A firm that rents out automation needs a small six-axis industrial arm. Its customers are workshops that load machines, pack and test parts for a few weeks at a time. Units are remounted often, on tables, walls and ceilings, by people who did not build them. They get splashed, snagged and driven into things, and come back to the firm's own workshop for cleaning and repair with hand tools. After weeks in transit an arm must still know its joint positions. It works behind a guard.

Nothing may hang outside the arm to be caught. Power, signals and air for the tool must be available near the wrist. If the software limits fail, the base, shoulder and elbow joints must still be stopped against full drive torque.

It is a middle-priced product: cost matters, but less than time out of hire. The maker is a robot builder with milling, turning, sheet metal, welding, printing, painting and assembly. It buys castings, forgings, mouldings, extrusions, drives and electronics.

| Item | Target or limit |
|---|---|
| Volume | 400 a year |
| Reach to wrist centre | 560 mm |
| Payload, floor or ceiling | 6 kg, centre 40 mm beyond the tool face; 4 kg at 200 mm |
| Payload, wall | 5 kg, centre 40 mm beyond the tool face |
| Speed, every joint | at least 400°/s |
| Base rotation | at least 300° |
| Repeatability | ±0.03 mm |
| Mass | 30 kg at most |
| Base footprint, without plugs | 300 × 210 mm at most |
| Environment | IP65, 0 to 45 °C |
| Supply, through a separate cabinet | 230 V single-phase, 1.5 kW |
| Cabinet lead | rectangular heavy-duty connector, size 10B |
| Mounting | four M10 on a 150 mm square; Ø6 pins at (60, 82) and (-60, -82) mm |
| Tool face | ISO 9409-1-31.5-4-M5 |
| Tool services | 12 wires, four 4 mm air tubes |

**Design reasoning**

## What the payload asks of each joint

I divide the 560 mm reach into an upper arm of 260 and a forearm of 300. The tool face lies 75 beyond the wrist centre. Stretched out, 6 kg sits 675 mm from the shoulder axis: 6 × 9.81 × 0.675 = 40 N m. The links add about 35.5 N m, an estimate until they are weighed.

On a wall the base joint carries the same kind of load. With 5 kg that is 33 + 35.5 = 69 N m. The wrist's worst case is 4 kg at 200 mm: 4 × 9.81 × 0.275 = 10.8 N m, plus a little for the wrist itself.

## Choices that fix the layout

| Choice | Alternative | Why it loses |
|---|---|---|
| Strain-wave reducers | Planetary gearboxes | One arcminute of backlash at the shoulder is 0.18 mm at the tool face, 635 mm away |
| Forks at J2, J3 and J5, which hold the next link on both sides | Links hung from one side | One reducer bearing takes the whole 69 N m of tilt on a wall. Across two bearings about 143 mm apart it is a couple of some 480 N |
| Lines inside, through the joints | Hoses and cables outside | They snag, which the renter forbids |
| Hollow sand castings | Milling from solid | The shoulder alone needs a block of about 160 × 132 × 240: 13.7 kg for a part under 4 kg |
| | Die castings | Large tools for fourteen shapes, at 400 a year |

The fork also sorts the inside. One side carries reducers and belts. The other carries open support bearings, through which the lines pass.

## Six drives in narrow links

J1 and J4 need a clear bore for the lines, so their motors stand beside hollow reducers and drive them by belt. J2 can be coaxial: reducer 38, adapter 8 and motor 102 make 148 mm, inside a shoulder 196 wide. With a belt, its 60 mm motor would move up into the upper arm's waist, where J3's already sits.

J3 can't be coaxial. Its reducer ends 43 mm from the arm's middle plane, so a 102 mm motor behind it would reach 59 mm past that plane and block the support bearing that the lines pass through. A belt brings power up from the waist instead. J5 is belted too, as the wrist is only 62 wide. J6 lies along the wrist.

| Joint | Motor | Ratio | Load, N m | Rated / peak, N m | Speed, °/s |
|---|---|---|---|---|---|
| J1 | 400 W | 1.6 × 50 | 69 (wall) | 72 / 127 | 450 |
| J2 | 400 W | 80 | 75 | 76 / 178 | 450 |
| J3 | 400 W | 1.36 × 50 | about 35 | 44 / 73 | 525 |
| J4 | 100 W | 1.2 × 50 | about 11 | 14 / 40 | 600 |
| J5 | 100 W | 1.2 × 50 | about 11 | 13 / 23 | 600 |
| J6 | 50 W | 50 | 2.9 with 6 kg 50 mm off axis | 4.8 / 12 | 800 |

At J2 the motor gives 1.27 × 80 × 0.75 = 76 N m, and 6000 ÷ 80 = 75 turns a minute, or 450°/s. That reducer is a large one, size 25, at full motor speed, so it runs in oil. Every motor has a brake; J2's holds 2 × 80 = 160 N m.

## Two bearings on one line

At J2 and J3 the reducer and the bearing opposite sit in different castings. Dowels locate the removable cheeks. Each seat is bored in the set-up that reams the dowel holes, or runs true to a datum bore cut there. The support bearings float endwise, as the reducers take the thrust. The screws that hold each reducer to its fork are tightened once the bearing opposite is in, so that the reducer settles within its pilot's play.

## Stops for when software fails

J1 and J3 have a Ø10 hardened pin, and J2 a steel dog. Each runs in a groove 13 deep, meets a urethane buffer 0.4° past the programmed limit, then metal about 1.2° later. At peak torque the forces are:

- J1: 127 ÷ 0.0715 = 1.8 kN
- J2: 178 ÷ 0.048 = 3.7 kN
- J3: 73 ÷ 0.046 = 1.6 kN

The weight of links and load can add about 69, 70 and 35 N m, which makes 2.7, 5.2 and 2.3 kN. J2's force is about twice the others', hence the dog let into a solid pad.

## Lines that twist and bend

The harness climbs the J1 bore, loops at J2, and passes the J3 support bearing and the J4 bore. It is clamped on each side of J1 to J5, so no plug's contacts take its pull. J1 twists 240 mm of line through 170°, or 710° a metre. J3 twists 180 mm through 276° in all, or 770° a metre each way if it is fitted at mid-travel. J4 twists 250 mm through 200°, or 800° a metre. That is hard on any cable, so I use loose, greased, fine-stranded cores and treat the harness as a wear part.

The main socket needs 49 contacts: 18 for motors, 14 for the brakes and their release button, 5 for encoders and 12 for the tool. A lithium cell on a board in the base keeps the absolute encoders alive in transit. Signals and air come out on a plate on top of the forearm.

## Keeping water out

Lip seals and the reducers' own seals guard the turning joints, and liquid gasket the split faces. Covers squeeze 1.5 mm sponge to 1 mm on metal lands, so a hurried mechanic can't crush it. J1's stop groove lies outside its seal and drains through two Ø5 holes.

## Materials and processes at 400 a year

| Pieces | Material | Process | What it asks of the shape |
|---|---|---|---|
| Base, links, cheeks, cast covers | A356 aluminium | Sand casting, milled and bored | Walls mostly 3 to 6, draft, 2 mm to machine on fits |
| Side, bottom and port plates, wrist cap | 5052 aluminium | Laser cut | Flat |
| Motor plates | S235 steel | Laser cut, tapped | Slots for belt tension |
| Harness bracket, saddles | DC01 steel | Laser cut, bent | One thickness |
| Gaskets | Closed-cell foam | Laser cut | Cut clear of the lands |
| Bearing stubs | C45 steel | Turned, ground | Seats on one axis |
| Stop dog | C45 steel | Milled | Flat foot |
| Pulleys, J2 adapter, J5 cap, bearing guard, wrist nose | 6061 aluminium | Turned; teeth milled | Round blanks |
| Tool flange | 303 stainless | Turned, drilled | Bare working face |
| Cable sleeves | Acetal | Turned | Flared mouths |
| Battery board | FR4 | Etched, soldered | Flat, on standoffs |

Motors, reducers, bearings, seals, belts, connectors, fittings and the cell with its holder are bought.

## Building and repairing it

Drives are built on the bench. The wrist goes into the forearm, the forearm into the elbow, and the elbow into the upper arm, whose cheek then closes. The upper arm slides sideways into the shoulder, and that cheek closes. The whole arm is lowered onto the base. Belts are tensioned, the harness is threaded and clamped, and the covers go on.

Covers come off with hex keys. The support bearings, the J2 and J3 stubs, the J2 bearing guard and the shaft seals are press fits; hand pullers for them must be worked out. The cell is reached through the base's side plate. The J1 belt can be changed only from below, so the arm must leave its table for that job.

At about 25.5 kg the arm is too heavy to hold against a wall or ceiling by hand while four M10 screws go in. Remounting there is missed until a cradle carries it, folded, on a lift table until they are tight, and again before they are loosened. The model doesn't have one: the folded pose, the arm's balance in it, where the cradle bears and how a key reaches the screws must be worked out before release. It is one more thing to ship with each arm.

## Check against the brief

| Target | Verdict |
|---|---|
| 560 mm reach | Met: 260 + 300 |
| 6 kg; 4 kg at 200 mm | To be tested: 75 of 76 N m at J2 on estimated link masses |
| 5 kg on a wall | To be tested: 69 of 72 N m at J1 on the same estimate |
| 400°/s | Met: 450 at the slowest joints |
| 300° at the base | Met: 340° |
| ±0.03 mm | To be tested |
| 30 kg | About 25.5 kg estimated, without the harness; to be weighed |
| 300 × 210 mm | Met: 258 × 183, with socket and side plate |
| IP65, 0 to 45 °C | To be tested |
| 230 V, 1.5 kW | Missed if all motors run at full power: 1450 W leaves only 50 W for losses. The controller must cap the total, then be tested on a real cycle |
| Connector, mounting, tool face, services | Met: size 10B; Ø11 holes on 150 mm, both Ø6 holes; four M5 on 31.5 mm; 12 poles, four 4 mm unions. The rear air port needs an elbow fitting if J3 folds back beyond -205° with the ports toward the upper arm, so one must ship with each arm; it isn't in the model yet |
| Nothing outside to be caught | Met for the arm's own lines, which stay inside. The tool's lines cross the wrist outside, and need a guide that isn't designed yet |
| Positions kept in transit | Lithium cell fitted; storage time to be tested |
| Stops at full torque | Provided at J1 to J3; their strength at the forces above is to be worked out and tested |
| Middle price | Not costed |
| Remounting on walls and ceilings | Missed until the cradle is worked out |
| Being driven into things | Not shown: the drivers trip on overload, but the shock on reducers and castings must be calculated |

Weak spots still open:

- J2 has almost no continuous reserve at 6 kg. Before release the links must be weighed and its motor's heat at 45 °C worked out; if it falls short, it needs a larger motor or lighter links.
- The stops are meant to hold peak torque, but a runaway at full speed deforms them, and the link is then replaced. Whether they still hold as they deform is to be tested.
- J4 to J6 have only software limits. A runaway at J4 or J5 can tear the lines, so a stop there has to be looked into.
- The twisted harness will wear out before the castings. Its cores carry the motor phases and the outer links' earth, so before release a twist test must set the hours at which it is replaced, and the workshop must measure earth continuity and insulation after every hire, which costs bench time.
- On a wall both J2 oil drains lie level with the axis, so the oil must be changed in the workshop, with the arm upright.

design.py (build123d, millimetres) builds the pieces and their assembly, and ends with product, the parts list, where each made piece names the folder of its shop programs. Its other words: bodies: what moves as one, the first standing still; joins: how the copies of a body hold; joints: a tree, each at 0 in the pose drawn; couples: gears, screws, belts and cables; cables: drawn only; order: each copy with the way it comes from, and how far; show: about six seconds of the product at work; stands: false if it is held, hung or bolted down; mounted: what a wall, door or bench holds; yearly: how many are made in a year; spec: the ratings, loads, sizes and flows of such a product; drives: what moves each axis; tools: tool points with their payload; unit: two parts of one bought reducer or screw; tolerances: datums, sizes and fits that matter, by piece. Part 1 of 5:

FILE: design.py
"""The far side (+y) carries reducers and belts, the near side (-y) support bearings and the harness."""

import math
from functools import cache
from typing import NamedTuple

from build123d import *


X, Y, Z = Vector(1, 0, 0), Vector(0, 1, 0), Vector(0, 0, 1)
UP, DOWN = (Align.CENTER, Align.CENTER, Align.MIN), (Align.CENTER, Align.CENTER, Align.MAX)
NEAR, FAR = -1, 1
OTHER_SIDE, TURNED_OVER = Rot(0, 0, 180), Rot(180, 0, 0)
PITCH = {2: 0.4, 2.5: 0.45, 3: 0.5, 4: 0.7, 5: 0.8, 6: 1, 12: 1}
CLEARANCE = {2: 2.4, 3: 3.4, 4: 4.5, 5: 5.5, 6: 6.6}
HEAD = {2: 3.8, 3: 5.5, 4: 7, 5: 8.5, 6: 10}  # ISO 4762
SUNK_HEAD = 2.24  # ISO 10642, times the thread
LEAD_IN = 0.5  # chamfer at seats and spigots
PLAY = 0.03  # comes off a pilot
GASKET, GASKET_FITTED = 1.5, 1  # closed-cell sponge
LAND, LAND_PLAY = {3: 5.2, 4: 6.5}, 0.3  # each cover is screwed down on lands as high as its fitted gasket: M3 to 0.6 N m, M4 to 1.5
STOCK = 2  # machining allowance on the castings
EDGE_BREAK = 0.3  # a chamfer mill breaks the links' cut edges by so much, and the covers are tumbled; not drawn


def facing(origin, way, x_dir=None):
    """A place whose +z points along way."""
    return Plane(origin, x_dir or (Y if abs(Vector(way).X) > 0.9 else X), way).location


def ring(pcd, count, start=0):
    return [(pcd / 2 * math.cos(a), pcd / 2 * math.sin(a)) for a in (math.radians(start + 360 * k / count) for k in range(count))]


def both(points):
    """The points, and their mirror images across the second axis."""
    return [(way * a, b) for a, b in points for way in ((1, -1) if a else (1,))]


def rounded(sizes, at=(0, 0), grow=0):
    """A rectangle (width, height, corner radius) as the four circles of an outline."""
    width, height, r = sizes
    return [(at[0] + i * (width / 2 - r), at[1] + j * (height / 2 - r), r + grow) for i, j in ((1, -1), (1, 1), (-1, 1), (-1, -1))]


def on(face, points, z=0):
    return [face * Pos(a, b, z) for a, b in points]


def on_side(y, way, points):
    """Places at (x, z) on a face that looks along way times +y."""
    return [facing((x, y, z), Y * way) for x, z in points]


class Screws(NamedTuple):
    """A set of screws: grip runs from under the heads to the tapped face; through is the tapped wall's thickness, 0 for blind holes."""
    d: int
    length: float
    grip: float
    seats: list
    through: float = 0
    sunk: bool = False

    def moved(self, place):
        return self._replace(seats=[place * seat for seat in self.seats])

    @property
    def thread(self):
        return self.through or self.length - self.grip + 1.5 * PITCH[self.d] + 0.1

    @property
    def drilled(self):
        return self.through or self.thread + 1.5 * PITCH[self.d] + 0.1

    @property
    def lands(self):
        return [Land(seat * Pos(0, 0, -self.grip), LAND[self.d]) for seat in self.seats]


class Land(NamedTuple):
    """It is left standing on a gasket's seat, with its top at the place."""
    place: Location
    d: float


class Bore(NamedTuple):
    """Steps (diameter, depth from the face at place); a third value marks one that is finished to H7: a datum, or a seat, which has a lead-in."""
    place: Location
    steps: list


class Pad(NamedTuple):
    """A seat that is cast proud, and milled down to the place within the outline swept."""
    place: Location
    cast: list
    height: float
    swept: list


class Groove(NamedTuple):
    """The arc in which a stop runs: angles about the place's z, to the centres of its round ends and of its buffers."""
    place: Location
    radius: float
    start: float
    end: float
    buffers: list

    @property
    def pockets(self):
        return [self.place * Rot(0, 0, angle) * Pos(self.radius, 0, -BUFFER_THICK) for angle in self.buffers]


class Pin(NamedTuple):
    """A pin that is sunk so deep in the face at place."""
    place: Location
    d: float
    sunk: float


class Mark(NamedTuple):
    """A zero mark: a plunge of the cutter d into the edge of the face at place."""
    place: Location
    d: float = 2
    depth: float = 4


class Connector(NamedTuple):
    """A socket block with its plugs in, side by side at its +x end. It stands on z = 0, and is screwed down by ears on those sides."""
    length: float
    width: float
    height: float
    plugs: int
    ears: tuple

    @property
    def reach(self):
        return self.width / 2 + EAR_R + 0.5

    def screws(self, place, length, through=0):
        return Screws(3, length, EAR_THICK, on(place, [(0, way * self.reach) for way in self.ears], EAR_THICK), through)


def pad(place, cast, height):
    return Pad(place, cast, height, [(a, b, r + 0.3) for a, b, r in cast])


# ---- Axes. Positive J2, J3 and J5 tip the arm forward and down.
J2_HEIGHT, UPPER_ARM, ELBOW_RISE, FOREARM, WRIST = 337, 260, 20, 300, 75
AT_J2 = Pos(0, 0, J2_HEIGHT)  # the upper arm's origin; base and shoulder have theirs on the floor under J1
AT_J3 = AT_J2 * Pos(0, 0, UPPER_ARM)  # the elbow's
AT_J4 = AT_J3 * Pos(0, 0, ELBOW_RISE)  # the forearm's
AT_J5 = AT_J4 * Pos(FOREARM, 0, 0)  # the wrist's
RANGE = {"J1": (-170, 170), "J2": (-120, 120), "J3": (-212, 64), "J4": (-200, 200), "J5": (-120, 120), "J6": (-360, 360)}
DOWEL_D, DOWEL_LENGTH, DOWEL_DEPTH, DOWEL_SLOT = 6, 18, 9.5, 2  # ISO 8734
CLOCK_D, CLOCK_LENGTH, CLOCK_SEAT = 3, 6, 2.98  # ISO 8734, clocks the J5 and the J6 output; the last is the reamer for its press fit
CLOCK_SLOT, CLOCK_SLOT_DEPTH = [(0, way * 0.4, CLOCK_D / 2) for way in (1, -1)], CLOCK_LENGTH / 2 + 0.3  # in the reducer's output, drawn out toward the pilot, so that their distance may scatter

# J1 to J3 each meet a buffer just past the controller's limit, and then the groove's metal end, which holds the drive's peak torque.
# The controller brakes ahead of its limits; a runaway at full speed deforms the stop, and the link is then replaced.
OVERRUN, BUFFER_TRAVEL = 0.4, {"J1": 1.5, "J2": 1, "J3": 1}  # degrees to the buffer, and mm on to the metal
STOP_D, STOP_LENGTH, STOP_REACH, STOP_PRESS = 10, 32, 12, 0.03  # ISO 8734, in a hole that is reamed under size
STOP_GROOVE, STOP_DEPTH, BUFFER_D, BUFFER_THICK = 11, 13, 14, 6


def metal_stops(joint, radius):
    return [limit + math.copysign(OVERRUN + math.degrees(BUFFER_TRAVEL[joint] / radius), limit) for limit in RANGE[joint]]


def stop_groove(place, radius, pin, joint, spread=0):
    """For a stop that stands at the angle pin and turns with the joint about the place's z; spread: degrees from its middle to its round ends."""
    play, buffer = math.degrees((STOP_GROOVE - STOP_D) / 2 / radius), math.degrees(2 * math.asin((STOP_D + BUFFER_D) / 4 / radius))
    ends = [pin + stop + math.copysign(1, stop) * (spread - play) for stop in metal_stops(joint, radius)]
    return Groove(place, radius, *ends, [pin + limit + math.copysign(OVERRUN + spread + buffer, limit) for limit in RANGE[joint]])


def stop_pin(place, gap):
    """It crosses the running gap and reaches into the other link's groove."""
    return Pin(place, STOP_D - STOP_PRESS, STOP_LENGTH - gap - STOP_REACH)


# ---- The harness's lines, clamps and connectors
LINES = {  # diameter, and the place in the flat bundle
    "J2": (5, -0.9, -2.55), "J3": (5, -0.9, 2.55), "J4": (4, -9.5, -2.05), "J5": (4, -9.5, 2.05), "J6": (4, -5.45, 2.05), "signal": (4, -5.45, -2.05), "bus": (3, 2.2, 0),
    "air 1": (4, 5.1, 2.05), "air 2": (4, 5.1, -2.05), "air 3": (4, 9.15, 2.05), "air 4": (4, 9.15, -2.05), "earth": (2.5, 2.4, 3.8)}
SADDLE, SADDLE_THICK, SADDLE_HOLES = (25, 14, 10, 45), 1, 18.5  # inside width and height, breadth, length
SADDLE_SEAT = rounded((SADDLE[3] + 2, SADDLE[2] + 2, 3))
LINER_BORE, LINER_LENGTH, LINER_SQUEEZE = [(-0.2, 22.6, 8, 2), (0.2, 7.2, 10, 2)], 10, 0.25  # a rubber wrap fills each saddle and grips the lines: middle, width, height and corner of their two rows, and of the thick pair
WRAP = (13.2, 19.4, 10)  # the same round the round bundle: bore, outside, length
CLIP, CLIP_WALL, CLIP_EAR = (7.5, 3.8, 7), 1.5, 12.5  # a P-clip for a motor's two leads: inside width and height, breadth
EAR_R, EAR_THICK, PLUG_LENGTH, PLUG_STEP = 4, 2, 12, 0.5
J2_CONNECTOR, J6_CONNECTOR = (Connector(26, 16, 10, 2, (side,)) for side in (-1, 1))  # each plug is 7 x 9, as on the motors, and passes every bore of the arm
BASE_CONNECTOR = Connector(40, 33, 17, 1, (1, -1))


def saddle_screws(place, length=6, through=0):
    return Screws(3, length, SADDLE_THICK, on(place, both([(SADDLE_HOLES, 0)]), SADDLE_THICK), through)


class Motor(NamedTuple):
    watts: int
    frame: float
    pilot: float
    pcd: float
    screw: int
    flange: float
    shaft: float
    shaft_length: float
    stator: float
    brake: float
    encoder: float
    brake_d: float
    encoder_d: float
    torque: float
    brake_torque: float
    grams: tuple  # stator, rotor, brake, encoder
    one_socket: bool = False  # a flat socket on the brake takes power, brake and encoder, and its plug is screwed on


MOTOR_400 = Motor(400, 60, 50, 70, 5, 7, 14, 25, 46, 30, 26, 56, 46, 1.27, 2, (720, 300, 360, 70))
MOTOR_100 = Motor(100, 40, 30, 46, 4, 5, 8, 14, 36, 24, 18, 38, 32, 0.32, 0.32, (270, 90, 160, 40))
MOTOR_50 = Motor(50, 38, 30, 45, 3, 4.5, 8, 11, 24, 22, 18, 37, 31, 0.16, 0.32, (180, 60, 140, 40), True)
MOTORS = {"J1": MOTOR_400, "J2": MOTOR_400, "J3": MOTOR_400, "J4": MOTOR_100, "J5": MOTOR_100._replace(shaft_length=25), "J6": MOTOR_50}
MOTOR_SOCKET, SOCKET_HEIGHT, SOCKET_PITCH = 9, 7, 8  # one keyed socket for power and brake, one for the encoder bus
SHAFT_FLAT, SHAFT_SHOULDER, SHOULDER_STEP = 0.5, 3, 1.5


class Hat(NamedTuple):
    """A hat-type strain wave unit. Its hub stands on z = 0 and is fixed, its flange is the output, its input shaft points to -z."""
    size: int
    hub: float
    hub_length: float
    hub_pcd: float
    spigot: float
    flange: float
    length: float
    flange_pcd: float
    shaft: float
    shaft_length: float
    bore: float
    grams: tuple  # circular spline, flexspline, wave generator


J1_REDUCER = Hat(25, 90, 8, 77, 60, 110, 34, 102, 38, 27, 29, (760, 680, 360))
J3_REDUCER = Hat(20, 72, 13.5, 62, 54, 90, 27, 84, 14, 22.5, 0, (440, 330, 170))
J4_REDUCER = Hat(17, 64, 17.5, 54, 44, 80, 27, 74, 25, 18.5, 19, (360, 220, 110))
HAT_SPIGOT, SEAL_LEAD = 2, (0.5, 1.5)  # the taper that opens a seal's lip: across and along


class Cup(NamedTuple):
    """A cup-type strain wave unit. Its output face lies on z = 0, its mounting flange at -z."""
    size: int
    output: float
    output_length: float
    centre: float
    body: float
    setback: float
    flange: float
    flange_length: float
    length: float
    pcd: float
    spigot: float
    grams: tuple  # housing, flexspline, wave generator


J2_REDUCER = Cup(25, 66, 15, 20, 85, 3.5, 107, 10, 38, 96, 60, (850, 450, 180))
J5_REDUCER = Cup(17, 38, 10, 13, 50, 2, 62, 9, 26.5, 56, 0, (250, 115, 85))  # the flat pattern of size 17
J6_REDUCER = Cup(14, 31, 9, 6.5, 43, 1, 55, 10, 25, 49, 0, (225, 75, 50))  # and of size 14


class Pulley(NamedTuple):
    """HTD pulley: its teeth run from z = 0 up; its one flange and its hub lie under z = 0, its nose over the teeth.
    A key carries the torque. A set screw in the hub or the nose, clear of the belt's track, keeps it against the shaft's shoulder; where there is no room for either, a circlip."""
    pitch: int
    teeth: int
    width: float
    bore: float
    key: int
    key_length: float
    screw: float = 0
    screw_length: float = 0
    hub: float = 0
    nose: float = 0
    lip: float = 2  # of the flange, over the teeth
    collar: bool = False  # a short hub is as wide as the flange, so that the two hold the set screw together
    relief: float = 0  # comes off the radius of a collar that turns inside the motor plate's hole

    @property
    def radius(self):
        return round(self.teeth * self.pitch / math.tau - HTD[self.pitch].line, 2)

    @property
    def back(self):
        return -PULLEY_FLANGE - self.hub

    @property
    def front(self):
        return self.width + self.nose

    @property
    def bore_from(self):
        """The circlip lies in a recess of the flange."""
        return self.back if self.screw else 0

    @property
    def hub_radius(self):
        return self.radius + self.lip - self.relief if self.collar else self.bore / 2 + PULLEY_HUB_WALL

    @property
    def screw_level(self):
        return self.width + self.nose / 2 if self.nose else self.back / 2 if self.collar else self.back + self.hub / 2

    @property
    def keyway(self):
        """Its width, and how far it reaches from the axis."""
        return self.key + 0.02, self.bore / 2 + KEYWAY[self.key][1]


class Belt(NamedTuple):
    length: int
    width: float
    driver: Pulley
    driven: Pulley

    @property
    def centres(self):
        small, large = (p.teeth * p.pitch / math.pi for p in (self.driver, self.driven))
        free = self.length - math.pi * (small + large) / 2
        return round((free + math.sqrt(free ** 2 - 2 * (large - small) ** 2)) / 4, 1)


class Tooth(NamedTuple):
    """An HTD groove: the pitch line over the rim, the groove's depth, the radii of its root and its tips, and the belt's back."""
    line: float
    depth: float
    root: float
    tip: float
    back: float


HTD, HTD_FLANK = {5: Tooth(0.57, 2.16, 1.56, 0.48, 1.7), 3: Tooth(0.38, 1.28, 0.91, 0.3, 1.2)}, 7  # ISO 13050 H5M and H3M; each flank opens by so many degrees
PULLEY_FLANGE, PULLEY_HUB_WALL = 1, 4
RELIEVED_FLANGE = 0.8  # its thickness over a relieved collar, clear of the set screw
CIRCLIP, CIRCLIP_GROOVE, CIRCLIP_EDGE, CIRCLIP_RECESS = (7.6, 10.6, 0.8), 0.9, 0.6, 15  # DIN 471 for a shaft of 8: bore, outside, thickness
KEYWAY = {3: (1.8, 1.4), 4: (2.5, 1.8), 5: (3, 2.3)}  # DIN 6885: depth in the shaft and in the hub; servos of the 40 frame have a key of 3 on their shaft of 8
J1_BELT = Belt(290, 15, Pulley(5, 20, 15.4, 14, 5, 16, 3, 8, hub=4, collar=True), Pulley(5, 32, 15.4, 38, 4, 14, 3, 4, hub=6))
J3_BELT = Belt(435, 9, Pulley(5, 22, 9.6, 14, 5, 16, 4, 4, hub=10), Pulley(5, 30, 9.6, 14, 5, 14, 4, 4, nose=7))
J4_BELT = Belt(177, 6, Pulley(3, 30, 6.4, 8, 3, 8, 2.5, 8, hub=3.5, lip=1, collar=True, relief=0.5), Pulley(3, 36, 6.4, 25, 3, 10, 2.5, 4, hub=5.5))
J5_BELT = Belt(252, 6, Pulley(3, 20, 6.2, 8, 3, 16, 2.5, 4, hub=13.5), Pulley(3, 24, 6.2, 8, 3, 6))
MOTOR_PLATE, SLOT_TRAVEL, SLOT_PLAY = 5, 3, 0.6  # a belt is tensioned by sliding its motor's plate
J2_BEARING, J3_BEARING, J5_BEARING = (70, 90, 10), (50, 65, 7), (30, 37, 4)  # 6814, 6810, 6706: they float, as the reducers take the thrust
INPUT_BEARING, TAIL_BEARING = (10, 19, 5), (5, 13, 4)  # 6800 and 695, either side of the J5 wave generator
PRESS = {J2_BEARING: 0.09, J3_BEARING: 0.075, J5_BEARING: 0.02}  # interference in aluminium: of the J2 and J3 stubs, and of the J5 bearing
J1_SEAL, J2_SEAL = (110, 125, 8), (85, 100, 6)
STUB_SEAL = {J2_BEARING: (75, 90, 6), J3_BEARING: (55, 68, 6), J5_BEARING: (30, 37, 4)}  # ahead of each bearing
SEAL_GAP = 0.5  # between a seal, which is pressed in flush, and its bearing


def motor_screws(motor, length, through):
    return Screws(motor.screw, length, motor.flange, on(facing((0, 0, -motor.flange), -Z), ring(motor.pcd, 4, 45)), through)


# ---- Base
FOOT, FOOT_THICK, FOOT_CORNER, FOOT_BLEND, FOOT_HOLES, FOOT_HOLE = 180, 13, 7, 8, 150, 11
FOOT_PINS = [Pin(facing((way * 60, way * 82, 0), -Z), DOWEL_D, 8) for way in (1, -1)]  # H7, for the table's locating pins
BASE_HEIGHT, BASE_TOP_R, BASE_FOOT_R, BASE_WALL, BASE_BLEND = 157, 80, 87, 6, 3
BOX_BACK, BOX_WIDTH, BOX_HEIGHT, BOX_CORNER, BOX_DRAFT, BOX_WALL = -144, 122, 154, 11, 3, 5
NAME_PAD, NAME_PAD_AT = (34, 16, 1.5), (-112, 39)
NAME_PAD_HOLES = Screws(3, 3, 0, on(Pos(*NAME_PAD_AT, BOX_HEIGHT + NAME_PAD[2]), both([(11, 0)])))
PAD_WIDTH, PAD_HEIGHT, PAD_CORNER, PAD_DRAFT = 107, 148, 10, 2.5
PAD_FACE = Pos(0, -FOOT / 2 - 0.1, 0) * Rot(90 - PAD_DRAFT, 0, 0)  # x across, y up the pad, z out of it
SIDE_PLATE = [(44, 17, 3.5), (39.5, 139.5, 3.5), (-39.5, 139.5, 3.5), (-44, 17, 3.5)]
SIDE_THICK, JACK_HOLES, BUTTON_AT, BUTTON_HOLE = 2.5, [(-38, 128), (41.5, 29)], (18, 105), 16.2
SIDE_WINDOW, SIDE_WINDOW_AT = (66, 102, 9), (0, 76)
SIDE_SCREWS = Screws(3, 10, SIDE_THICK, on(PAD_FACE, both([(42.5, 18.5), (40.3, 78), (38, 138)]), SIDE_THICK + GASKET_FITTED), sunk=True)
SOCKET_FACE = facing((-141.5, 0, 85), -X)  # x across, y down, z out
SOCKET_WALL, SOCKET_WINDOW = 6.5, (66, 34, 7)  # for a Han 10B bulkhead housing
SOCKET_PAD = pad(SOCKET_FACE, rounded((96, 100, 6), (0, 26)), SOCKET_WALL)
SOCKET_FLANGE = (93, 43.4, 4)
SOCKET_HOLES, EARTH_AT = both([(41.5, 16), (41.5, -16)]), (-20, 50)
SOCKET_SCREWS = Screws(4, 12, 4, on(SOCKET_FACE, SOCKET_HOLES, 4 + GASKET_FITTED))
SOCKET_BOSS = (5, 11.5)  # radius and depth: the holes stay blind
AIR_INLETS = Screws(5, 5, 0, on(SOCKET_FACE, [(41, down) for down in (32, 44, 56, 68)]), SOCKET_WALL)
VENT = Screws(12, 6, 0, on(SOCKET_FACE, [(5, 50)]), SOCKET_WALL)
EARTH_SCREW = Screws(4, 6, 0, on(SOCKET_FACE, [EARTH_AT]))  # the user's earth point
BOTTOM = [(0, 0, 84), (-66.5, 68.5, -10), (-132.5, 49.5, 8.5), (-132.5, -49.5, 8.5), (-66.5, -68.5, -10)]
BOTTOM_THICK, BOTTOM_RECESS, BOTTOM_BOSS, BOTTOM_BOSS_HEIGHT = 2.5, 3.7, 6, 14.5
BOTTOM_HOLES = [(x, way * y) for x, y in ((67.5, 39), (0, 78), (-78, 52.5), (-133, 50)) for way in (1, -1)]
BOTTOM_FACE = facing((0, 0, BOTTOM_RECESS), -Z)
BOTTOM_SCREWS = Screws(3, 10, BOTTOM_THICK, on(BOTTOM_FACE, BOTTOM_HOLES, BOTTOM_THICK + GASKET_FITTED), sunk=True)
BOARD, BOARD_AT, BOARD_HOLES, STANDOFF_D, STANDOFF = (44, 76, 1.6), (37, 0), both([(18, 34), (18, -34)]), 4.2, 8
BOARD_PLUG = (-13, -20)
BOARD_PLACE = Pos(*BOARD_AT, BOTTOM_RECESS - GASKET_FITTED - BOTTOM_THICK + STANDOFF)
BOARD_SCREWS = Screws(3, 6, BOARD[2], on(BOARD_PLACE, BOARD_HOLES, BOARD[2]))
ZERO_MARK = (2, 1, 4)  # wide, deep, long

# J1
DECK, DECK_THICK, DECK_PAD_R = 140, 8, 62
J1_PLACE = Pos(0, 0, DECK)
DECK_PAD = pad(facing((0, 0, DECK - DECK_THICK), -Z), [(0, 0, DECK_PAD_R)], 3)
J1_MOUTH = Bore(Pos(0, 0, BASE_HEIGHT), [(J1_SEAL[1], J1_SEAL[2], "seat"), (118, BASE_HEIGHT - DECK), (J1_REDUCER.spigot, BASE_HEIGHT - DECK + DECK_THICK, "seat")])
J1_HUB_HOLES = [hole for k, hole in enumerate(ring(J1_REDUCER.hub_pcd, 12, 15)) if k not in (4, 7)]  # none where the belt's two runs pass
J1_HUB_SCREWS = Screws(5, 16, DECK_THICK, on(J1_PLACE * TURNED_OVER, J1_HUB_HOLES, DECK_THICK))
J1_OUTPUT_SCREWS = Screws(4, 35, J1_REDUCER.length - J1_REDUCER.hub_length, on(J1_PLACE * TURNED_OVER, ring(J1_REDUCER.flange_pcd, 12, 15), -J1_REDUCER.hub_length))
SHELF, SHELF_THICK, SHELF_LENGTH, SHELF_GAP = 111, 8, 44, 56
J1_MOTOR_PLACE = Pos(-J1_BELT.centres, 0, SHELF - MOTOR_PLATE) * Rot(0, 0, -90)
J1_SLOTS = both([(34.5, 11), (34.5, -11)])
J1_PLATE_SCREWS = Screws(4, 12, MOTOR_PLATE, on(J1_MOTOR_PLACE * TURNED_OVER, J1_SLOTS), SHELF_THICK + 1)
SHELF_PADS = [Pad(facing((-J1_BELT.centres, way * 35, SHELF), -Z), rounded((40, 12, 5)), 2, rounded((48, 22, 10), (0, way * 3))) for way in (NEAR, FAR)]
J1_STOP_R = 71.5
J1_GROOVE = stop_groove(Pos(0, 0, BASE_HEIGHT), J1_STOP_R, 0, "J1")._replace(buffers=[180])  # one buffer serves both ends
DRAIN_D, DRAIN_ANGLE, DRAIN_DEPTH = 5, 132, 9  # the stop's groove lies outside the seal, and drains beside the rear box
J1_DRAINS = [Pin(Rot(0, 0, way * DRAIN_ANGLE) * facing((J1_STOP_R + DRAIN_DEPTH + 0.5, 0, BASE_HEIGHT - STOP_DEPTH + DRAIN_D / 2 - 0.5), X), DRAIN_D, DRAIN_DEPTH) for way in (NEAR, FAR)]
BRACKET_THICK, BRACKET_WIDTH, BRACKET_FOOT, BRACKET_WEB, BRACKET_DROP, BRACKET_TONGUE = 2, 46, 62, 46, 62, 23  # its web carries the connector, its tongue the saddle under the J1 bore
BRACKET_PLACE = Pos(0, 0, DECK - DECK_THICK) * Rot(0, 0, 90)
BRACKET_SCREWS = Screws(4, 8, BRACKET_THICK, on(BRACKET_PLACE * TURNED_OVER, [(55.5, 10), (55.5, -10)], BRACKET_THICK), DECK_THICK)
BASE_SADDLE, BASE_CONNECTOR_PLACE = facing((0, SADDLE[1] / 2, 54), -Y), facing((0, BRACKET_WEB - BRACKET_THICK / 2, 99), -Y)
BASE_SADDLE_SCREWS, BASE_CONNECTOR_SCREWS = saddle_screws(BASE_SADDLE, through=BRACKET_THICK), BASE_CONNECTOR.screws(BASE_CONNECTOR_PLACE, 6, BRACKET_THICK)
EARTH_LUG, LOCK_WASHER = (8, 0.8, 14), 0.5  # width, thickness and length; thickness
EARTH_STUD = Screws(4, 8, EARTH_LUG[1] + LOCK_WASHER, on(J1_PLACE * TURNED_OVER, [(0, 56)], DECK_THICK + EARTH_LUG[1] + LOCK_WASHER), DECK_THICK)

# ---- Shoulder
SHOULDER_FOOT = BASE_HEIGHT + 0.5
SHOULDER_ROWS = [  # z; half depth, half width; radii of the front, the side and the corner between them
    (SHOULDER_FOOT, 80, 80, 80.3, 82.5, 76), (172, 80, 80, 80.3, 82.5, 76), (187, 79.5, 80.5, 81.5, 84, 71), (202, 78, 81.5, 85, 96, 55), (217, 75, 84, 93, 126, 39),
    (232, 70, 87, 106, 195, 26), (247, 62.5, 90.5, 128, 310, 17), (262, 55, 93, 172, 440, 13), (277, 51, 95, 255, 580, 11), (292, 51, 96.5, 400, 800, 10),
    (307, 54, 97.5, 600, 1200, 10), (322, 58, 98, 760, 2000, 10), (J2_HEIGHT, 60, 98, 800, 2500, 10)]
SHOULDER_GAP, FORK_FLOOR = 63, (231, 9, 14)  # the floor's height over J1, its slope and its corner radius
RAMP, NECK_SCOOP = (242.5, 29, 7), (-83, 255.5, 53, 52)  # at the back, where the upper arm leans in
SHOULDER_SPLIT, COVER_SEAT, COVER_TOP, COVER_WALL = -43, 84, 98, 3.5
SHOULDER_SEAT = [(0, 327, 90), (26, 252, 11), (80, J2_HEIGHT, 10), (80, 420, 10), (-80, 420, 10), (-80, J2_HEIGHT, 10), (-26, 252, 11)]
SHOULDER_COVER_HOLES = both([(0, J2_HEIGHT + 51), (50, J2_HEIGHT + 10), (32.5, 283)])
COVER_GRIP, COVER_RECESS, COVER_BOSS, COVER_CHIN = 5, 9, 7.5, 246  # the last: where the shoulder cover's hollow begins
COVER_RIM = COVER_SEAT + GASKET_FITTED
SHOULDER_COVER_SCREWS = Screws(4, 12, COVER_GRIP, on_side(COVER_RIM + COVER_GRIP, FAR, SHOULDER_COVER_HOLES))
SHOULDER_BOLT_HOLES = [(59, 180), (-59, 180), (52, 223), (-55, 205)]
BOLT_RECESS, BOLT_BOSS = 11, 8
SHOULDER_BOLTS = Screws(6, 16, 6, on_side(SHOULDER_SPLIT - 6, NEAR, SHOULDER_BOLT_HOLES))
SHOULDER_DOWELS = [(52, 201), (-53, 192)]
SHOULDER_WALL, SHOULDER_PAN, SILL, CHANNEL_TOP = 4.5, 163, 195, 80
BELL_R, BELL_TOP, BELL_ISLAND, BELL_DISH = 60, 188, 85, (37, 181)  # houses the J1 output
SHOULDER_WINDOW = [(5, 261, 20), (61, 278, -35), (0, J2_HEIGHT, 44), (-61, 278, -35), (-5, 261, 20)]  # its round foot leaves the gasket a seat under the cover's chin
J1_SLEEVE, J4_SLEEVE, SLEEVE_COLLAR = (25, 28, 35, 70, 8), (15, 18, 24, 46, 9), 1.5  # bore, outside, collar, length each side of the seat
SLEEVE_FLARE = (0.7, 3)  # at each mouth: across and along
J1_SEAT = DECK + J1_REDUCER.length - SHOULDER_FOOT
J1_OUTPUT_BORE = Bore(facing((0, 0, SHOULDER_FOOT), -Z), [(J1_REDUCER.flange, J1_SEAT, "seat"), (J1_SLEEVE[2] + 1, J1_SEAT + SLEEVE_COLLAR), (J1_SLEEVE[1], BELL_DISH[1] - SHOULDER_FOOT, "seat")])
J1_STOP, STOP_BOSS = stop_pin(facing((J1_STOP_R, 0, SHOULDER_FOOT), -Z), SHOULDER_FOOT - BASE_HEIGHT), 11
SHOULDER_LEDGE = facing((0, -73, 0), -Y)  # inside the cheek, for the earth stud and the stop's screws
SHOULDER_SADDLE, SHOULDER_EARTH_AT = facing((0, -71, 256), -Y), (17, 246.5)
SHOULDER_STUD = Screws(4, 6, EARTH_STUD.grip, [SHOULDER_LEDGE * Pos(*SHOULDER_EARTH_AT, EARTH_STUD.grip) * Rot(0, 0, 90)])

# J2
J2_OUTPUT, J2_HUB_R = 76, 52
J2_PLACE = facing((0, J2_OUTPUT, 0), Y)
J2_OUTPUT_BORE = Bore(facing((0, SHOULDER_GAP, J2_HEIGHT), -Y), [(J2_SEAL[1], J2_SEAL[2], "seat"), (J2_REDUCER.body + 3, J2_OUTPUT - 2 - SHOULDER_GAP), (J2_REDUCER.output, J2_OUTPUT - SHOULDER_GAP, "seat")])
J2_OUTPUT_SCREWS = Screws(6, 16, COVER_SEAT - J2_OUTPUT, on(AT_J2 * J2_PLACE, ring(48, 8, 22.5), COVER_SEAT - J2_OUTPUT))
J2_PLUG = Screws(12, 8, 0, [facing((0, COVER_SEAT, J2_HEIGHT), Y)], COVER_SEAT - J2_OUTPUT)  # the oil is filled up to it; it also admits a key to the wave generator's screw
J2_DRAINS = Screws(5, 6, 0, on_side(COVER_SEAT, FAR, [(0, J2_HEIGHT + way * 27) for way in (1, -1)]), COVER_SEAT - J2_OUTPUT)  # the lower one drains the oil, on a floor or a ceiling
J2_BEARING_Y = SHOULDER_GAP + STUB_SEAL[J2_BEARING][2] + SEAL_GAP
GUARD_THICK, GUARD_GAP, GUARD_PRESS = 2, 0.5, 0.09  # a smooth ring ahead of the J2 bearing, on which the harness slides
J2_BOSS_R, J2_BOSS_TOP = 51, J2_BEARING_Y + J2_BEARING[2] + GUARD_GAP + GUARD_THICK
J2_SUPPORT_BORE = Bore(facing((0, -COVER_SEAT, J2_HEIGHT), -Y), [(J2_BEARING[1] + 2 * LEAD_IN, COVER_SEAT - J2_BOSS_TOP), (J2_BEARING[1], COVER_SEAT - SHOULDER_GAP, "seat")])
J2_FACE = Pad(facing((0, -SHOULDER_GAP, J2_HEIGHT), Y), [(0, 0, 54)], 1, [(0, 0, 55.5)])  # milled, for the seal and the stop
J2_SEAL_BORE = Bore(J2_FACE.place, [(*STUB_SEAL[J2_BEARING][1:], "seat")])
J2_STOP_R, J2_MARK = 48, (3, 58.5, 8)  # the zero mark's cutter, its distance from the axis and its length
DOG_FOOT, DOG_FOOT_AT, DOG_THICK, DOG_SUNK, DOG_SPREAD = (36, 16, 4), (0, 56), 5, 4.5, 8  # the J2 stop is a steel dog, let into the cheek clear of the bearing
DOG_PLACE = J2_FACE.place * Pos(0, 0, -DOG_SUNK)  # y points down
DOG_GRIP = -SHOULDER_LEDGE.position.Y - SHOULDER_GAP - DOG_SUNK
DOG_SCREWS = Screws(5, 10, DOG_GRIP, on(SHOULDER_LEDGE, both([(12, J2_HEIGHT - 57)])), DOG_THICK, sunk=True)
DOG_PAD = Pad(SHOULDER_LEDGE, rounded((80, 36, 5), (0, 286)), 8, [(16.5, 271, 5), (15, 282, 5), (0, J2_HEIGHT, -J2_BOSS_R - 0.3), (-15, 282, 5), (-16.5, 271, 5)])  # cast in one with the boss and both walls, behind all of the dog's pocket
SHOULDER_PADS = [DOG_PAD, pad(SHOULDER_LEDGE, [(SHOULDER_EARTH_AT[0], SHOULDER_EARTH_AT[1] + up, 5) for up in (1, 7.5)], 8), Pad(SHOULDER_SADDLE, rounded((58, 26, 3), (-5, 7)), 6, rounded((SADDLE[3] + 2, 18, 3.3), (0, 3)))]
ADAPTER_THICK, ADAPTER_RING, MOTOR_RING = 8, (80, 1.5), (54, 1.5)  # an O-ring on each face keeps the oil in; warm, it stands at 0.2 bar, and the shaft seals bear 0.5
J2_MOTOR_PLACE = J2_PLACE * Pos(0, 0, -J2_REDUCER.length - ADAPTER_THICK) * OTHER_SIDE
J2_HOUSING_SCREWS = Screws(5, 30, J2_REDUCER.flange_length + ADAPTER_THICK, on(J2_PLACE, ring(J2_REDUCER.pcd, 8, 22.5), J2_REDUCER.flange_length - J2_REDUCER.length))

# ---- Upper arm. Outlines are circles (x, z, radius; hollow if negative) at the cover seats; the body swells by ARM_DRAFT toward its split.
HUB_R, ARM_SIDE, ARM_SPLIT, ARM_DRAFT, ARM_EDGE = 57.5, 61, -30, 2, 2
ARM_FRONT, ARM_TOP, ARM_BACK, COVER_FOOT = (213, 128, -190), (0, UPPER_ARM, 53), (526, 105, 600), (-26, 113, 48.3)
ARM_OUTLINE = [(0, 0, HUB_R), ARM_FRONT, ARM_TOP, ARM_BACK, (77, 68, 150)]
ARM_COVER = [COVER_FOOT, ARM_FRONT, ARM_TOP, ARM_BACK]
ARM_RAISED = [(*COVER_FOOT[:2], 50.5), (62, 205, 40), (0, UPPER_ARM, 70), (-70, 205, 40)]
CROTCH = [(-17, 137, -27), (130, 124, 60), (130, 300, 60), (-170, 300, 60), (-170, 129, 60)]
CROTCH_CORNER, SCOOP_WALL, COVER_EDGE = 42, 3.5, 9
FOREARM_SWEEP = [(48, 70), (56, 94), (61, 122), (62, 140), (62, 170)]
ARM_COVER_HOLES = [(20, 303), (37, 229), (17.5, 137), (-27, 71.5), (-67, 137), (-47.5, 258)]
ARM_COVER_SCREWS = {way: Screws(4, 12, COVER_GRIP, on_side(way * (COVER_RIM + COVER_GRIP), way, ARM_COVER_HOLES)) for way in (NEAR, FAR)}
ARM_BOLT_HOLES = [(29.5, 55), (-60.5, 26), (8, 121), (-63, 105)]
ARM_BOLTS = Screws(6, 30, 20, on_side(ARM_SPLIT - 20, NEAR, ARM_BOLT_HOLES))
ARM_DOWELS = [(0, -51.5), (-66, 80)]
ARM_WALL, CHEEK_FLOOR, SCREW_BOSS = 4.5, 66, 6
J2_RING, J2_STUB_WALL = 13, -52  # inner faces of the hub's two end walls
J2_DRIVE_SEAT = J2_OUTPUT - J2_REDUCER.length - ADAPTER_THICK
J2_DRIVE_BORE = Bore(facing((0, ARM_SIDE, 0), Y), [(J2_REDUCER.flange, ARM_SIDE - J2_DRIVE_SEAT, "seat")])
J2_DATUM_BORE = Bore(facing((0, J2_RING, 0), -Y), [(83, J2_DRIVE_SEAT - J2_RING, "datum")])  # round the motor; it is bored with the dowel holes, and the reducer's seat runs true to it
J2_STUB_BORE = Bore(facing((0, -ARM_SIDE, 0), -Y), [(J2_BEARING[0], ARM_SIDE + J2_STUB_WALL, "seat")])
J2_GROOVE = stop_groove(J2_STUB_BORE.place, J2_STOP_R, -90, "J2", DOG_SPREAD)
GROOVE_WALL = 3.5
STUB_WALL = {J2_BEARING: 3.5, J3_BEARING: 3, J5_BEARING: 3}
# The J2 stub is closed by a web, on which a saddle points at the axis; behind the saddle the lines go down through a window, and past the motor.
STUB_WEB, STUB_WEB_AT, STUB_SADDLE_UP, STUB_FLARE = 4, 77, 7, 1.5
STUB_WINDOW_AT, STUB_WINDOW_CORNER = 16, 4.5
STUB_SADDLE = facing((0, -STUB_WEB_AT, STUB_SADDLE_UP), -Y)
STUB_SADDLE_SCREWS = saddle_screws(STUB_SADDLE, 5, STUB_WEB)
ARM_SADDLE = facing((-23, -CHEEK_FLOOR - 1, 165), -Y)
HARNESS_WINDOW = (42, 62, 12)
J2_CONNECTOR_PLACE = ARM_SADDLE * Pos(-28, 20, 0) * Rot(0, 0, 90)  # for the J2 motor's leads, as its sockets lie deep in the hub
J2_CONNECTOR_SCREW = J2_CONNECTOR.screws(J2_CONNECTOR_PLACE, 6)
CHEEK_PADS = [pad(ARM_SADDLE, SADDLE_SEAT, 9), pad(J2_CONNECTOR_PLACE, rounded((10, 22, 4.5), (0, -6.5)), 9)]
COLLAR_PAD = pad(J2_STUB_BORE.place, [(0, 0, 40)], 1)

# J3
J3_HUB_FACE, J3_WEB, J3_BOSS_R = 70, 6, 41.5
J3_PLACE = facing((0, J3_HUB_FACE, UPPER_ARM), -Y)
J3_HUB_BORE = Bore(facing((0, ARM_SIDE, UPPER_ARM), -Y), [(J3_REDUCER.hub + 2, J3_HUB_FACE - ARM_SIDE), (J3_REDUCER.spigot, J3_HUB_FACE + J3_WEB - ARM_SIDE, "seat")])
J3_HUB_SCREWS = Screws(4, 12, J3_WEB, on(J3_PLACE * TURNED_OVER, ring(J3_REDUCER.hub_pcd, 8, 22.5), J3_WEB))
J3_MOTOR_X = -24.5
J3_MOTOR_AT = (J3_MOTOR_X, UPPER_ARM - math.sqrt(J3_BELT.centres ** 2 - J3_MOTOR_X ** 2))
J3_MOTOR_PLACE = facing((J3_MOTOR_AT[0], CHEEK_FLOOR + 1, J3_MOTOR_AT[1]), Y, -Z)
J3_WINDOW, J3_SLOTS = (63, 65, 11), [(down, way * 36) for down in (2, -11) for way in (1, -1)]
J3_PLATE_SCREWS = Screws(4, 12, MOTOR_PLATE, on(J3_MOTOR_PLACE, J3_SLOTS, MOTOR_PLATE), 8)
J3_PLATE = [(24.7, -24.7, 5.4), (24.7, 24.7, 5.4), (3, 36, 6), (-12, 36, 6), (-24.7, 24.7, 5.4), (-24.7, -24.7, 5.4), (-12, -36, 6), (3, -36, 6)]
J3_PLATE_ROOM = [(down + math.copysign(SLOT_TRAVEL / 2, down), across, r + 0.3) for down, across, r in J3_PLATE]  # milled with the pads, so that the plate clears the cast wall from end to end of its slots
J3_PADS = [Pad(J3_MOTOR_PLACE, rounded((28, 11, 5), (-4.5, way * 36.5)), 8, J3_PLATE_ROOM) for way in (1, -1)]
J3_BOSS = pad(facing((0, J3_HUB_FACE + J3_WEB, UPPER_ARM), Y), [(0, 0, J3_BOSS_R)], 16)
J3_STOP_R, J3_STOP_ANGLE = 46, 220
J3_BEARING_Y = ARM_SIDE + STUB_SEAL[J3_BEARING][2] + SEAL_GAP
J3_BOSS_TOP = J3_BEARING_Y + J3_BEARING[2] + LEAD_IN
J3_SUPPORT_BORE = Bore(facing((0, -J3_BOSS_TOP, UPPER_ARM), -Y), [(J3_BEARING[1], J3_BOSS_TOP - ARM_SIDE, "seat")])
J3_SEAL_BORE = Bore(facing((0, -ARM_SIDE, UPPER_ARM), Y), [(*STUB_SEAL[J3_BEARING][1:], "seat")])
J3_SUPPORT_PAD = pad(J3_SUPPORT_BORE.place, [(0, 0, J3_BEARING[1] / 2 + 5)], 12)
J3_MARK_ANGLE = 90
J3_FACES = {way: Pad(facing((0, way * ARM_SIDE, UPPER_ARM), Y * -way), [(0, 0, 57)], 1, [(0, 0, 58.5)]) for way in (NEAR, FAR)}  # milled, as the elbow runs close to them

# ---- Elbow
ELBOW_R, ELBOW_DRAFT, ELBOW_SIDE, ELBOW_BLEND, ELBOW_MOUTH, NECK_R = 55.3, 1, 60, 7, 62.5, 46
ELBOW_ROWS = [  # x; half width, bottom, top; fullness; height of the widest line
    (-74, 18, -33, 6, 2.4, -13), (-71, 28, -43, 20, 2.5, -10), (-64, 36, -51, 34, 2.5, -6), (-53, 41, -57, 46, 2.5, -1), (-38, 45, -60, 56, 2.5, 4), (-20, 48, -62, 62, 2.4, 8),
    (0, 50, -62, 65, 2.3, 12), (18, 50, -58, 66, 2.2, 15), (34, 49, -48, 66, 2.1, 18), (46, 47.5, -36, 66, 2, 19), (55, 46.3, -28.5, 66, 2, ELBOW_RISE),
    (ELBOW_MOUTH, NECK_R, ELBOW_RISE - NECK_R, ELBOW_RISE + NECK_R, 2, ELBOW_RISE)]
ELBOW_RIB, ELBOW_RIB_AT = (10, 46, 16), (42, 0, 61)
HOOD_FACE, HOOD_EAR, HOOD_SLOT, HOOD_WINDOW, HOOD_FRAME, HOOD_RECESS, ELBOW_WALL = -30, -58, 37, 31, 6, 8.5, 4.5
HOOD_RIM = facing((HOOD_FACE - GASKET_FITTED, 0, 0), -X)
HOOD_HOLES = both([(20.5, 50), (20.5, -52)])
HOOD_SCREWS = Screws(3, 10, 4, [facing((HOOD_RIM.position.X - 4, y, z), -X) for y, z in HOOD_HOLES])
J3_SEAT = J3_HUB_FACE - J3_REDUCER.length
J3_STUB_WALL, J3_SEAT_WALL, J3_SEAT_HOLE = -51, 31.5, 52  # the hole lets a boring head through to the stub's seat, and leaves a wall behind the rear cover's seat
J3_OUTPUT_BORE = Bore(facing((0, ELBOW_SIDE, 0), Y), [(J3_REDUCER.flange, ELBOW_SIDE - J3_SEAT, "seat")])
J3_OUTPUT_SCREWS = Screws(3, 20, J3_REDUCER.length - J3_REDUCER.hub_length, on_side(J3_HUB_FACE - J3_REDUCER.hub_length, FAR, ring(J3_REDUCER.flange_pcd, 12)))
J3_STUB_BORE = Bore(facing((0, -ELBOW_SIDE, 0), -Y), [(J3_BEARING[0], ELBOW_SIDE + J3_STUB_WALL, "seat")])
J3_STOP_AT = [(x, UPPER_ARM + z) for x, z in ring(2 * J3_STOP_R, 1, J3_STOP_ANGLE)]
J3_STOP = stop_pin(on_side(-ARM_SIDE, FAR, J3_STOP_AT)[0], ARM_SIDE - ELBOW_SIDE)  # in the upper arm's cheek
J3_GROOVE = stop_groove(J3_STUB_BORE.place, J3_STOP_R, J3_STOP_ANGLE, "J3")
J3_MARKS = [Mark(facing((x, y, height + z), Y * way), J2_MARK[0], 6) for r, y, height, way in ((ARM_TOP[2] + 0.5, ARM_SIDE, UPPER_ARM, NEAR), (ELBOW_R, ELBOW_SIDE, 0, FAR))
            for x, z in ring(2 * r, 1, J3_MARK_ANGLE)]  # on top of the upper arm and the elbow

# J4
J4_HUB_FACE, J4_WEB, J4_PLATE_SEAT = 39, 6, 19
J4_PLACE = facing((J4_HUB_FACE, 0, ELBOW_RISE), X)
J4_MOUTH = Bore(facing((ELBOW_MOUTH, 0, ELBOW_RISE), X), [(J4_REDUCER.flange + 2, 12), (J4_REDUCER.hub + 2, ELBOW_MOUTH - J4_HUB_FACE), (J4_REDUCER.spigot, ELBOW_MOUTH - J4_HUB_FACE + J4_WEB, "seat")])
J4_HUB_SCREWS = Screws(3, 12, J4_WEB, on(J4_PLACE * TURNED_OVER, ring(J4_REDUCER.hub_pcd, 8, 22.5), J4_WEB))
J4_MOTOR_PLACE = facing((J4_PLATE_SEAT - MOTOR_PLATE, 0, ELBOW_RISE - J4_BELT.centres), X, Z)
J4_SLOTS = [(up, way * 25.5) for up in (-3, -14) for way in (1, -1)]
J4_PLATE_SCREWS = Screws(3, 10, MOTOR_PLATE, on(J4_MOTOR_PLACE * TURNED_OVER, J4_SLOTS))
J4_PADS = [Pad(facing((J4_PLATE_SEAT, way * 25.5, J4_MOTOR_PLACE.position.Z - 8.5), -X), rounded((10, 22, 4.5)), 18, rounded((20, 32, 8.2), (-way * 4.5, 0))) for way in (NEAR, FAR)]
J4_BOSS = Pad(facing((J4_HUB_FACE - J4_WEB, 0, ELBOW_RISE), -X), [(0, 0, 32)], 3, [(0, 0, 30)])
POST_ACROSS, POST_LENGTH, POST_THREAD = 5.5, 45, 5  # a hexagon post each side of J4, to which the harness is tied
TIE_BUNDLE, TIE_POST, TIE_THICK, TIE_WIDTH = WRAP[1] / 2, 3.2, 1, 4.8  # radii inside the tie, and its strap
ELBOW_POST = Screws(3, POST_THREAD, 0, on(TURNED_OVER, [(26, 0)]), MOTOR_PLATE)  # in the J4 motor plate; it holds the wrapped bundle on the J4 axis
ELBOW_TIE, FOREARM_TIE = 15, 35  # along each post
POST_SCREW, POST_CLIP_TURN = Screws(3, 6, CLIP_WALL, [Pos(0, 0, POST_LENGTH + CLIP_WALL)]), 45  # a clip on the end of the elbow's post holds the J4 motor's leads

# ---- Forearm
FOREARM_ROOT, FOREARM_SIDE, FOREARM_R, FOREARM_EDGE = 63, 50, 40, 8
FOREARM_ROWS = [(FOREARM_ROOT, NECK_R, NECK_R, 45.8), (78, 46.5, 45.3, 42), (93, 48, 43.3, 32), (108, 49.3, 41.4, 20), (123, 49.9, 40.3, 11.5), (138, FOREARM_SIDE, FOREARM_R, FOREARM_EDGE)]  # x; half width, half height, corner
FORK_GAP, SCOOP_GAP, SCOOP_FROM, SCOOP_TO = 33, 37, 17.5, 29.5  # left as cast, 2 mm clear of the wrist
FORK, FORK_BLEND = [(245, 20), (222, 60), (400, 60)], 20  # half the slot, seen from the side
FOREARM_SEAT, FOREARM_COVER_WALL = 41, 3.2

FOREARM_SEAT_OUTLINE = [(106, -18, 20), (130, -45, 5), (350, -45, 5), (350, 45, 5), (130, 45, 5), (106, 18, 20)]
BELT_TOP, BELT_DRAFT = 63.5, 1.5
BELT_ROWS = [*FOREARM_ROWS[1:3], (108, 50.2, 41.4, 22), (123, 52.7, 40.3, 17.5), (140, 55.6, FOREARM_R, 19), (160, 59, FOREARM_R, 26), (180, 62.2, FOREARM_R, 26),
             *[(x, BELT_TOP, FOREARM_R, corner) for x, corner in ((200, 24), (225, 23.5), (250, 21), (275, 13.5), (FOREARM, 10))]]  # the belt cover swells toward the wrist
FOREARM_COVER_HOLES = {side: [(FOREARM + tip, 0)] + [(x, way * z) for x, z in pairs for way in (1, -1)]  # both covers are drawn on the far side
                       for side, tip, pairs in ((NEAR, 34.5, [(97, 25.5), (152, 34.5), (260, 34.5)]), (FAR, 36, [(140, 34.5), (241, 34.5)]))}
FOREARM_RECESS, FOREARM_BOSS, FORK_BOSS = 6.5, 6, (4, 35)  # the last: radius and inner end of the bosses in the thin cheeks
FOREARM_COVER_SCREWS = {side: Screws(3, 8, 4 - GASKET_FITTED, on_side(FOREARM_SEAT + 4, FAR, holes[side == FAR:])) for side, holes in FOREARM_COVER_HOLES.items()}
BELT_TIP_SCREW = Screws(3, 20, 15, on_side(FOREARM_SEAT + 15, FAR, FOREARM_COVER_HOLES[FAR][:1]))
BELT_TIP_AT = [(FOREARM + 37.8, way * 5) for way in (1, -1)]  # a land each side of that screw, where the rim is too narrow for one round it
BELT_TIP_LANDS = [Land(place, 3) for place in on_side(FOREARM_SEAT + GASKET_FITTED, FAR, BELT_TIP_AT)]
BELT_PORT, BELT_PORT_D, BELT_PLUG_D = facing((244, BELT_TOP, 0), Y), 12, 16  # for the belt's tension meter
FIXING_HOLES, FIXING_SEATS, FIXING_SPOT, FIXING_BOSS = [(175, 25), (206, 25)], (57.5, 60), 6.5, (5, 51)  # for the user's cable clips; the boss's radius and its inner end
FIXINGS = Screws(3, 3, 0, [facing((x, y, z), Y) for (x, z), y in zip(FIXING_HOLES, FIXING_SEATS)])
PORT_AT, PORT_PLATE, PORT_SEAT = 159.5, (78, 24, 4), 42.5
PORT_FACE = Pos(PORT_AT, 0, PORT_SEAT + GASKET_FITTED)
PORT_THICK, PORT_SLOT, PORT_SLOT_AT, PORT_ROOF = 5, (61, 13), -0.5, 33
AIR_OUTLETS = Screws(5, 5, 0, on(PORT_FACE, [(-26.5 + 11 * k, 0) for k in range(4)], PORT_THICK), PORT_THICK)
SIGNAL_SOCKET = Screws(12, 6, 0, on(PORT_FACE, [(23.5, 0)], PORT_THICK), PORT_THICK)
PORT_SCREWS = Screws(3, 12, PORT_THICK, on(PORT_FACE, both([(34.5, 7.5), (34.5, -7.5)]), PORT_THICK), sunk=True)
FOREARM_ROOM, FOREARM_ROOM_FROM, FOREARM_WALL = (66, 71, 14), 76.5, 4.5
FOREARM_WINDOW, FOREARM_WINDOW_AT, CHANNEL, CHANNEL_FLOOR = (128, 62, 7), 167, 34, 38
FOREARM_POST = Screws(3, POST_THREAD, 0, [facing((FOREARM_ROOM_FROM, -8, -23.5), X, -Y)], FOREARM_ROOM_FROM - J4_HUB_FACE - J4_REDUCER.length)  # at the end of the loop that J4 twists
CONNECTOR_SEAT, CONNECTOR_EARS, CONNECTOR_X, CLIP_X = -34, 26, 165, 136  # for the J6 motor's leads: a connector, and a clip at the end of the loop that J5 twists
CONNECTOR_PLACE, CLIP_PLACE = (facing((x, CONNECTOR_SEAT, CONNECTOR_EARS - reach), -Y) for x, reach in ((CONNECTOR_X, J6_CONNECTOR.reach), (CLIP_X, CLIP_EAR)))
CONNECTOR_PADS = [Pad(facing((x, CONNECTOR_SEAT, CONNECTOR_EARS), -Y), [(0, 0, 4.5), (0, 8, 4.5)], 8, [(0, -1, 5.5), (0, 0.5, 5.5)]) for x in (CONNECTOR_X, CLIP_X)]
CONNECTOR_SCREW = J6_CONNECTOR.screws(CONNECTOR_PLACE, 8, CONNECTOR_PADS[0].height)
CLIP_SCREW = Screws(3, 6, CLIP_WALL, on(CLIP_PLACE, [(0, CLIP_EAR)], CLIP_WALL), CONNECTOR_PADS[1].height)
J4_MARKS = [Mark(facing((ELBOW_MOUTH, 0, ELBOW_RISE + NECK_R), X)), Mark(facing((FOREARM_ROOT, 0, NECK_R), -X))]  # on top of the elbow and the forearm
J4_SEAT = J4_HUB_FACE + J4_REDUCER.length - FOREARM_ROOT
J4_OUTPUT_BORE = Bore(facing((FOREARM_ROOT, 0, 0), -X), [(J4_REDUCER.flange, J4_SEAT, "seat"), (J4_SLEEVE[2] + 1, J4_SEAT + SLEEVE_COLLAR), (J4_SLEEVE[1], FOREARM_ROOM_FROM - FOREARM_ROOT, "seat")])
J4_OUTPUT_SCREWS = Screws(3, 16, J4_REDUCER.length - J4_REDUCER.hub_length, on(facing((J4_HUB_FACE + J4_REDUCER.hub_length, 0, 0), -X), ring(J4_REDUCER.flange_pcd, 12, 15)))

# J5
J5_OUTPUT, J5_PLATE_SEAT, J5_PLATE_WEB = 23.5, 35, 7
J5_PLACE = facing((FOREARM, J5_OUTPUT, 0), -Y)
J5_DRIVE_BORE = Bore(facing((FOREARM, FOREARM_SEAT, 0), Y), [(J5_REDUCER.body, FOREARM_SEAT - FORK_GAP, "seat")])
INPUT_CAP_D, INPUT_CAP_THICK, INPUT_CAP_HUB = 64, 2, 25  # closes the reducer and carries the input bearing
INPUT_CAP_PLACE = facing((FOREARM, J5_OUTPUT + J5_REDUCER.length, 0), Y)
J5_HOUSING_SCREWS = Screws(3, 16, J5_REDUCER.flange_length + INPUT_CAP_THICK, on(INPUT_CAP_PLACE, ring(J5_REDUCER.pcd, 10, 18), INPUT_CAP_THICK), sunk=True)
J5_STUB_PILOT, J5_STUB_FLANGE, J5_STUB_PCD, J5_STUB_THICK = 38, 52, 45, 3
J5_STUB_BORE = Bore(facing((FOREARM, -FOREARM_SEAT, 0), -Y), [(J5_STUB_FLANGE + 2, FOREARM_SEAT - CHANNEL_FLOOR), (J5_STUB_PILOT, FOREARM_SEAT - FORK_GAP, "seat")])
J5_STUB_SCREWS = Screws(3, 8, J5_STUB_THICK, on_side(-CHANNEL_FLOOR - J5_STUB_THICK, NEAR, [(FOREARM + x, z) for x, z in ring(J5_STUB_PCD, 4, 45)]), CHANNEL_FLOOR - FORK_GAP)
J5_MOTOR_X = FOREARM - J5_BELT.centres
J5_MOTOR_PLACE = facing((J5_MOTOR_X, J5_PLATE_SEAT, 0), Y, -X)
J5_WINDOW, J5_SLOTS = (45, 42, 4), both([(11, 25.3), (11, -25.3)])
J5_PLATE_SCREWS = Screws(3, 10, MOTOR_PLATE, on(J5_MOTOR_PLACE, J5_SLOTS, MOTOR_PLATE), J5_PLATE_WEB)
J5_PADS = [pad(J5_MOTOR_PLACE, rounded((36, 9, 3), (0, way * J5_SLOTS[0][1])), 3) for way in (1, -1)]
BELT_RECESS, CAP_RECESS = (29, 61.2), (INPUT_CAP_D + 1.5, 53.5)  # in the belt cover: width, floor

# ---- Wrist and flange
WRIST_SIDE, WRIST_BACK, WRIST_FRONT, WRIST_SWEEP, WRIST_DRAFT = 31, -37, 50, 41.5, 0.7
WRIST_OUTLINE = [(0, 0, 37), (WRIST_BACK + 3 - STOCK, 27, 3), (WRIST_BACK + 3 - STOCK, -27, 3)]
NOSE_R, NOSE_FRONT, NOSE_PCD, NOSE_NOTCH = 35, 64, 64, 6
NOSE_SPIGOT, NOSE_FLOOR, NOSE_RING, NOSE_RING_AT = 58, 6, (55, 1.5), 3
FLANGE_LENGTH, FLANGE_COLLAR, COLLAR_FROM, COLLAR_TO = 12, 53, 1.5, 4.5
FLANGE_D, FLANGE_RECESS, FLANGE_PCD, FLANGE_PIN = 40, 20, 31.5, (5, 7)  # ISO 9409-1-31.5-4-M5
FLANGE_FLOOR, FLANGE_SPIGOT = 3, 2
J6_PLACE = facing((WRIST - FLANGE_LENGTH, 0, 0), X, -Y)
J6_MOTOR_FACE = WRIST - FLANGE_LENGTH - J6_REDUCER.length - NOSE_FLOOR
J6_MOTOR_PLACE = facing((J6_MOTOR_FACE, 0, 0), X, -Y)
NOSE_SCREWS = Screws(3, 14, 9, on(facing((WRIST_FRONT + 9, 0, 0), X), ring(NOSE_PCD, 12, 15)))
NOSE_BORE = Bore(facing((WRIST_FRONT, 0, 0), X), [(NOSE_SPIGOT, WRIST_FRONT - J6_MOTOR_FACE + 0.3, "seat")])
WRIST_TUNNEL, WRIST_ROOM_R, LEAD_WAY = (40, 41, 4), 32, (9, 12, 3)  # the last lets the J6 motor's socket slide in
J6_SOCKET, J6_PLUG, J6_HOOD = (16, 10, 21.5), 2, (7, 5)  # length, width and distance from the J6 axis; the plug's flange, and the width and height of its cable clamp
J6_PLUG_PLACE = facing((0, -J6_SOCKET[2], 0), -Y)  # on the J5 axis: the plug is fitted through the bore for the stub, once the drive is in
J6_PLUG_SCREWS = Screws(2, 6, J6_PLUG, on(J6_PLUG_PLACE, both([(6, 0)]), J6_PLUG))
J5_OUTPUT_BORE = Bore(facing((0, WRIST_SIDE, 0), Y), [(J5_REDUCER.body + 2, WRIST_SIDE - J5_OUTPUT - J5_REDUCER.setback + 0.5), (J5_REDUCER.output, WRIST_SIDE - J5_OUTPUT, "seat")])
J5_OUTPUT_SCREWS = Screws(4, 10, J5_OUTPUT - WRIST_TUNNEL[0] / 2, on_side(WRIST_TUNNEL[0] / 2, NEAR, ring(24, 6)), sunk=True)
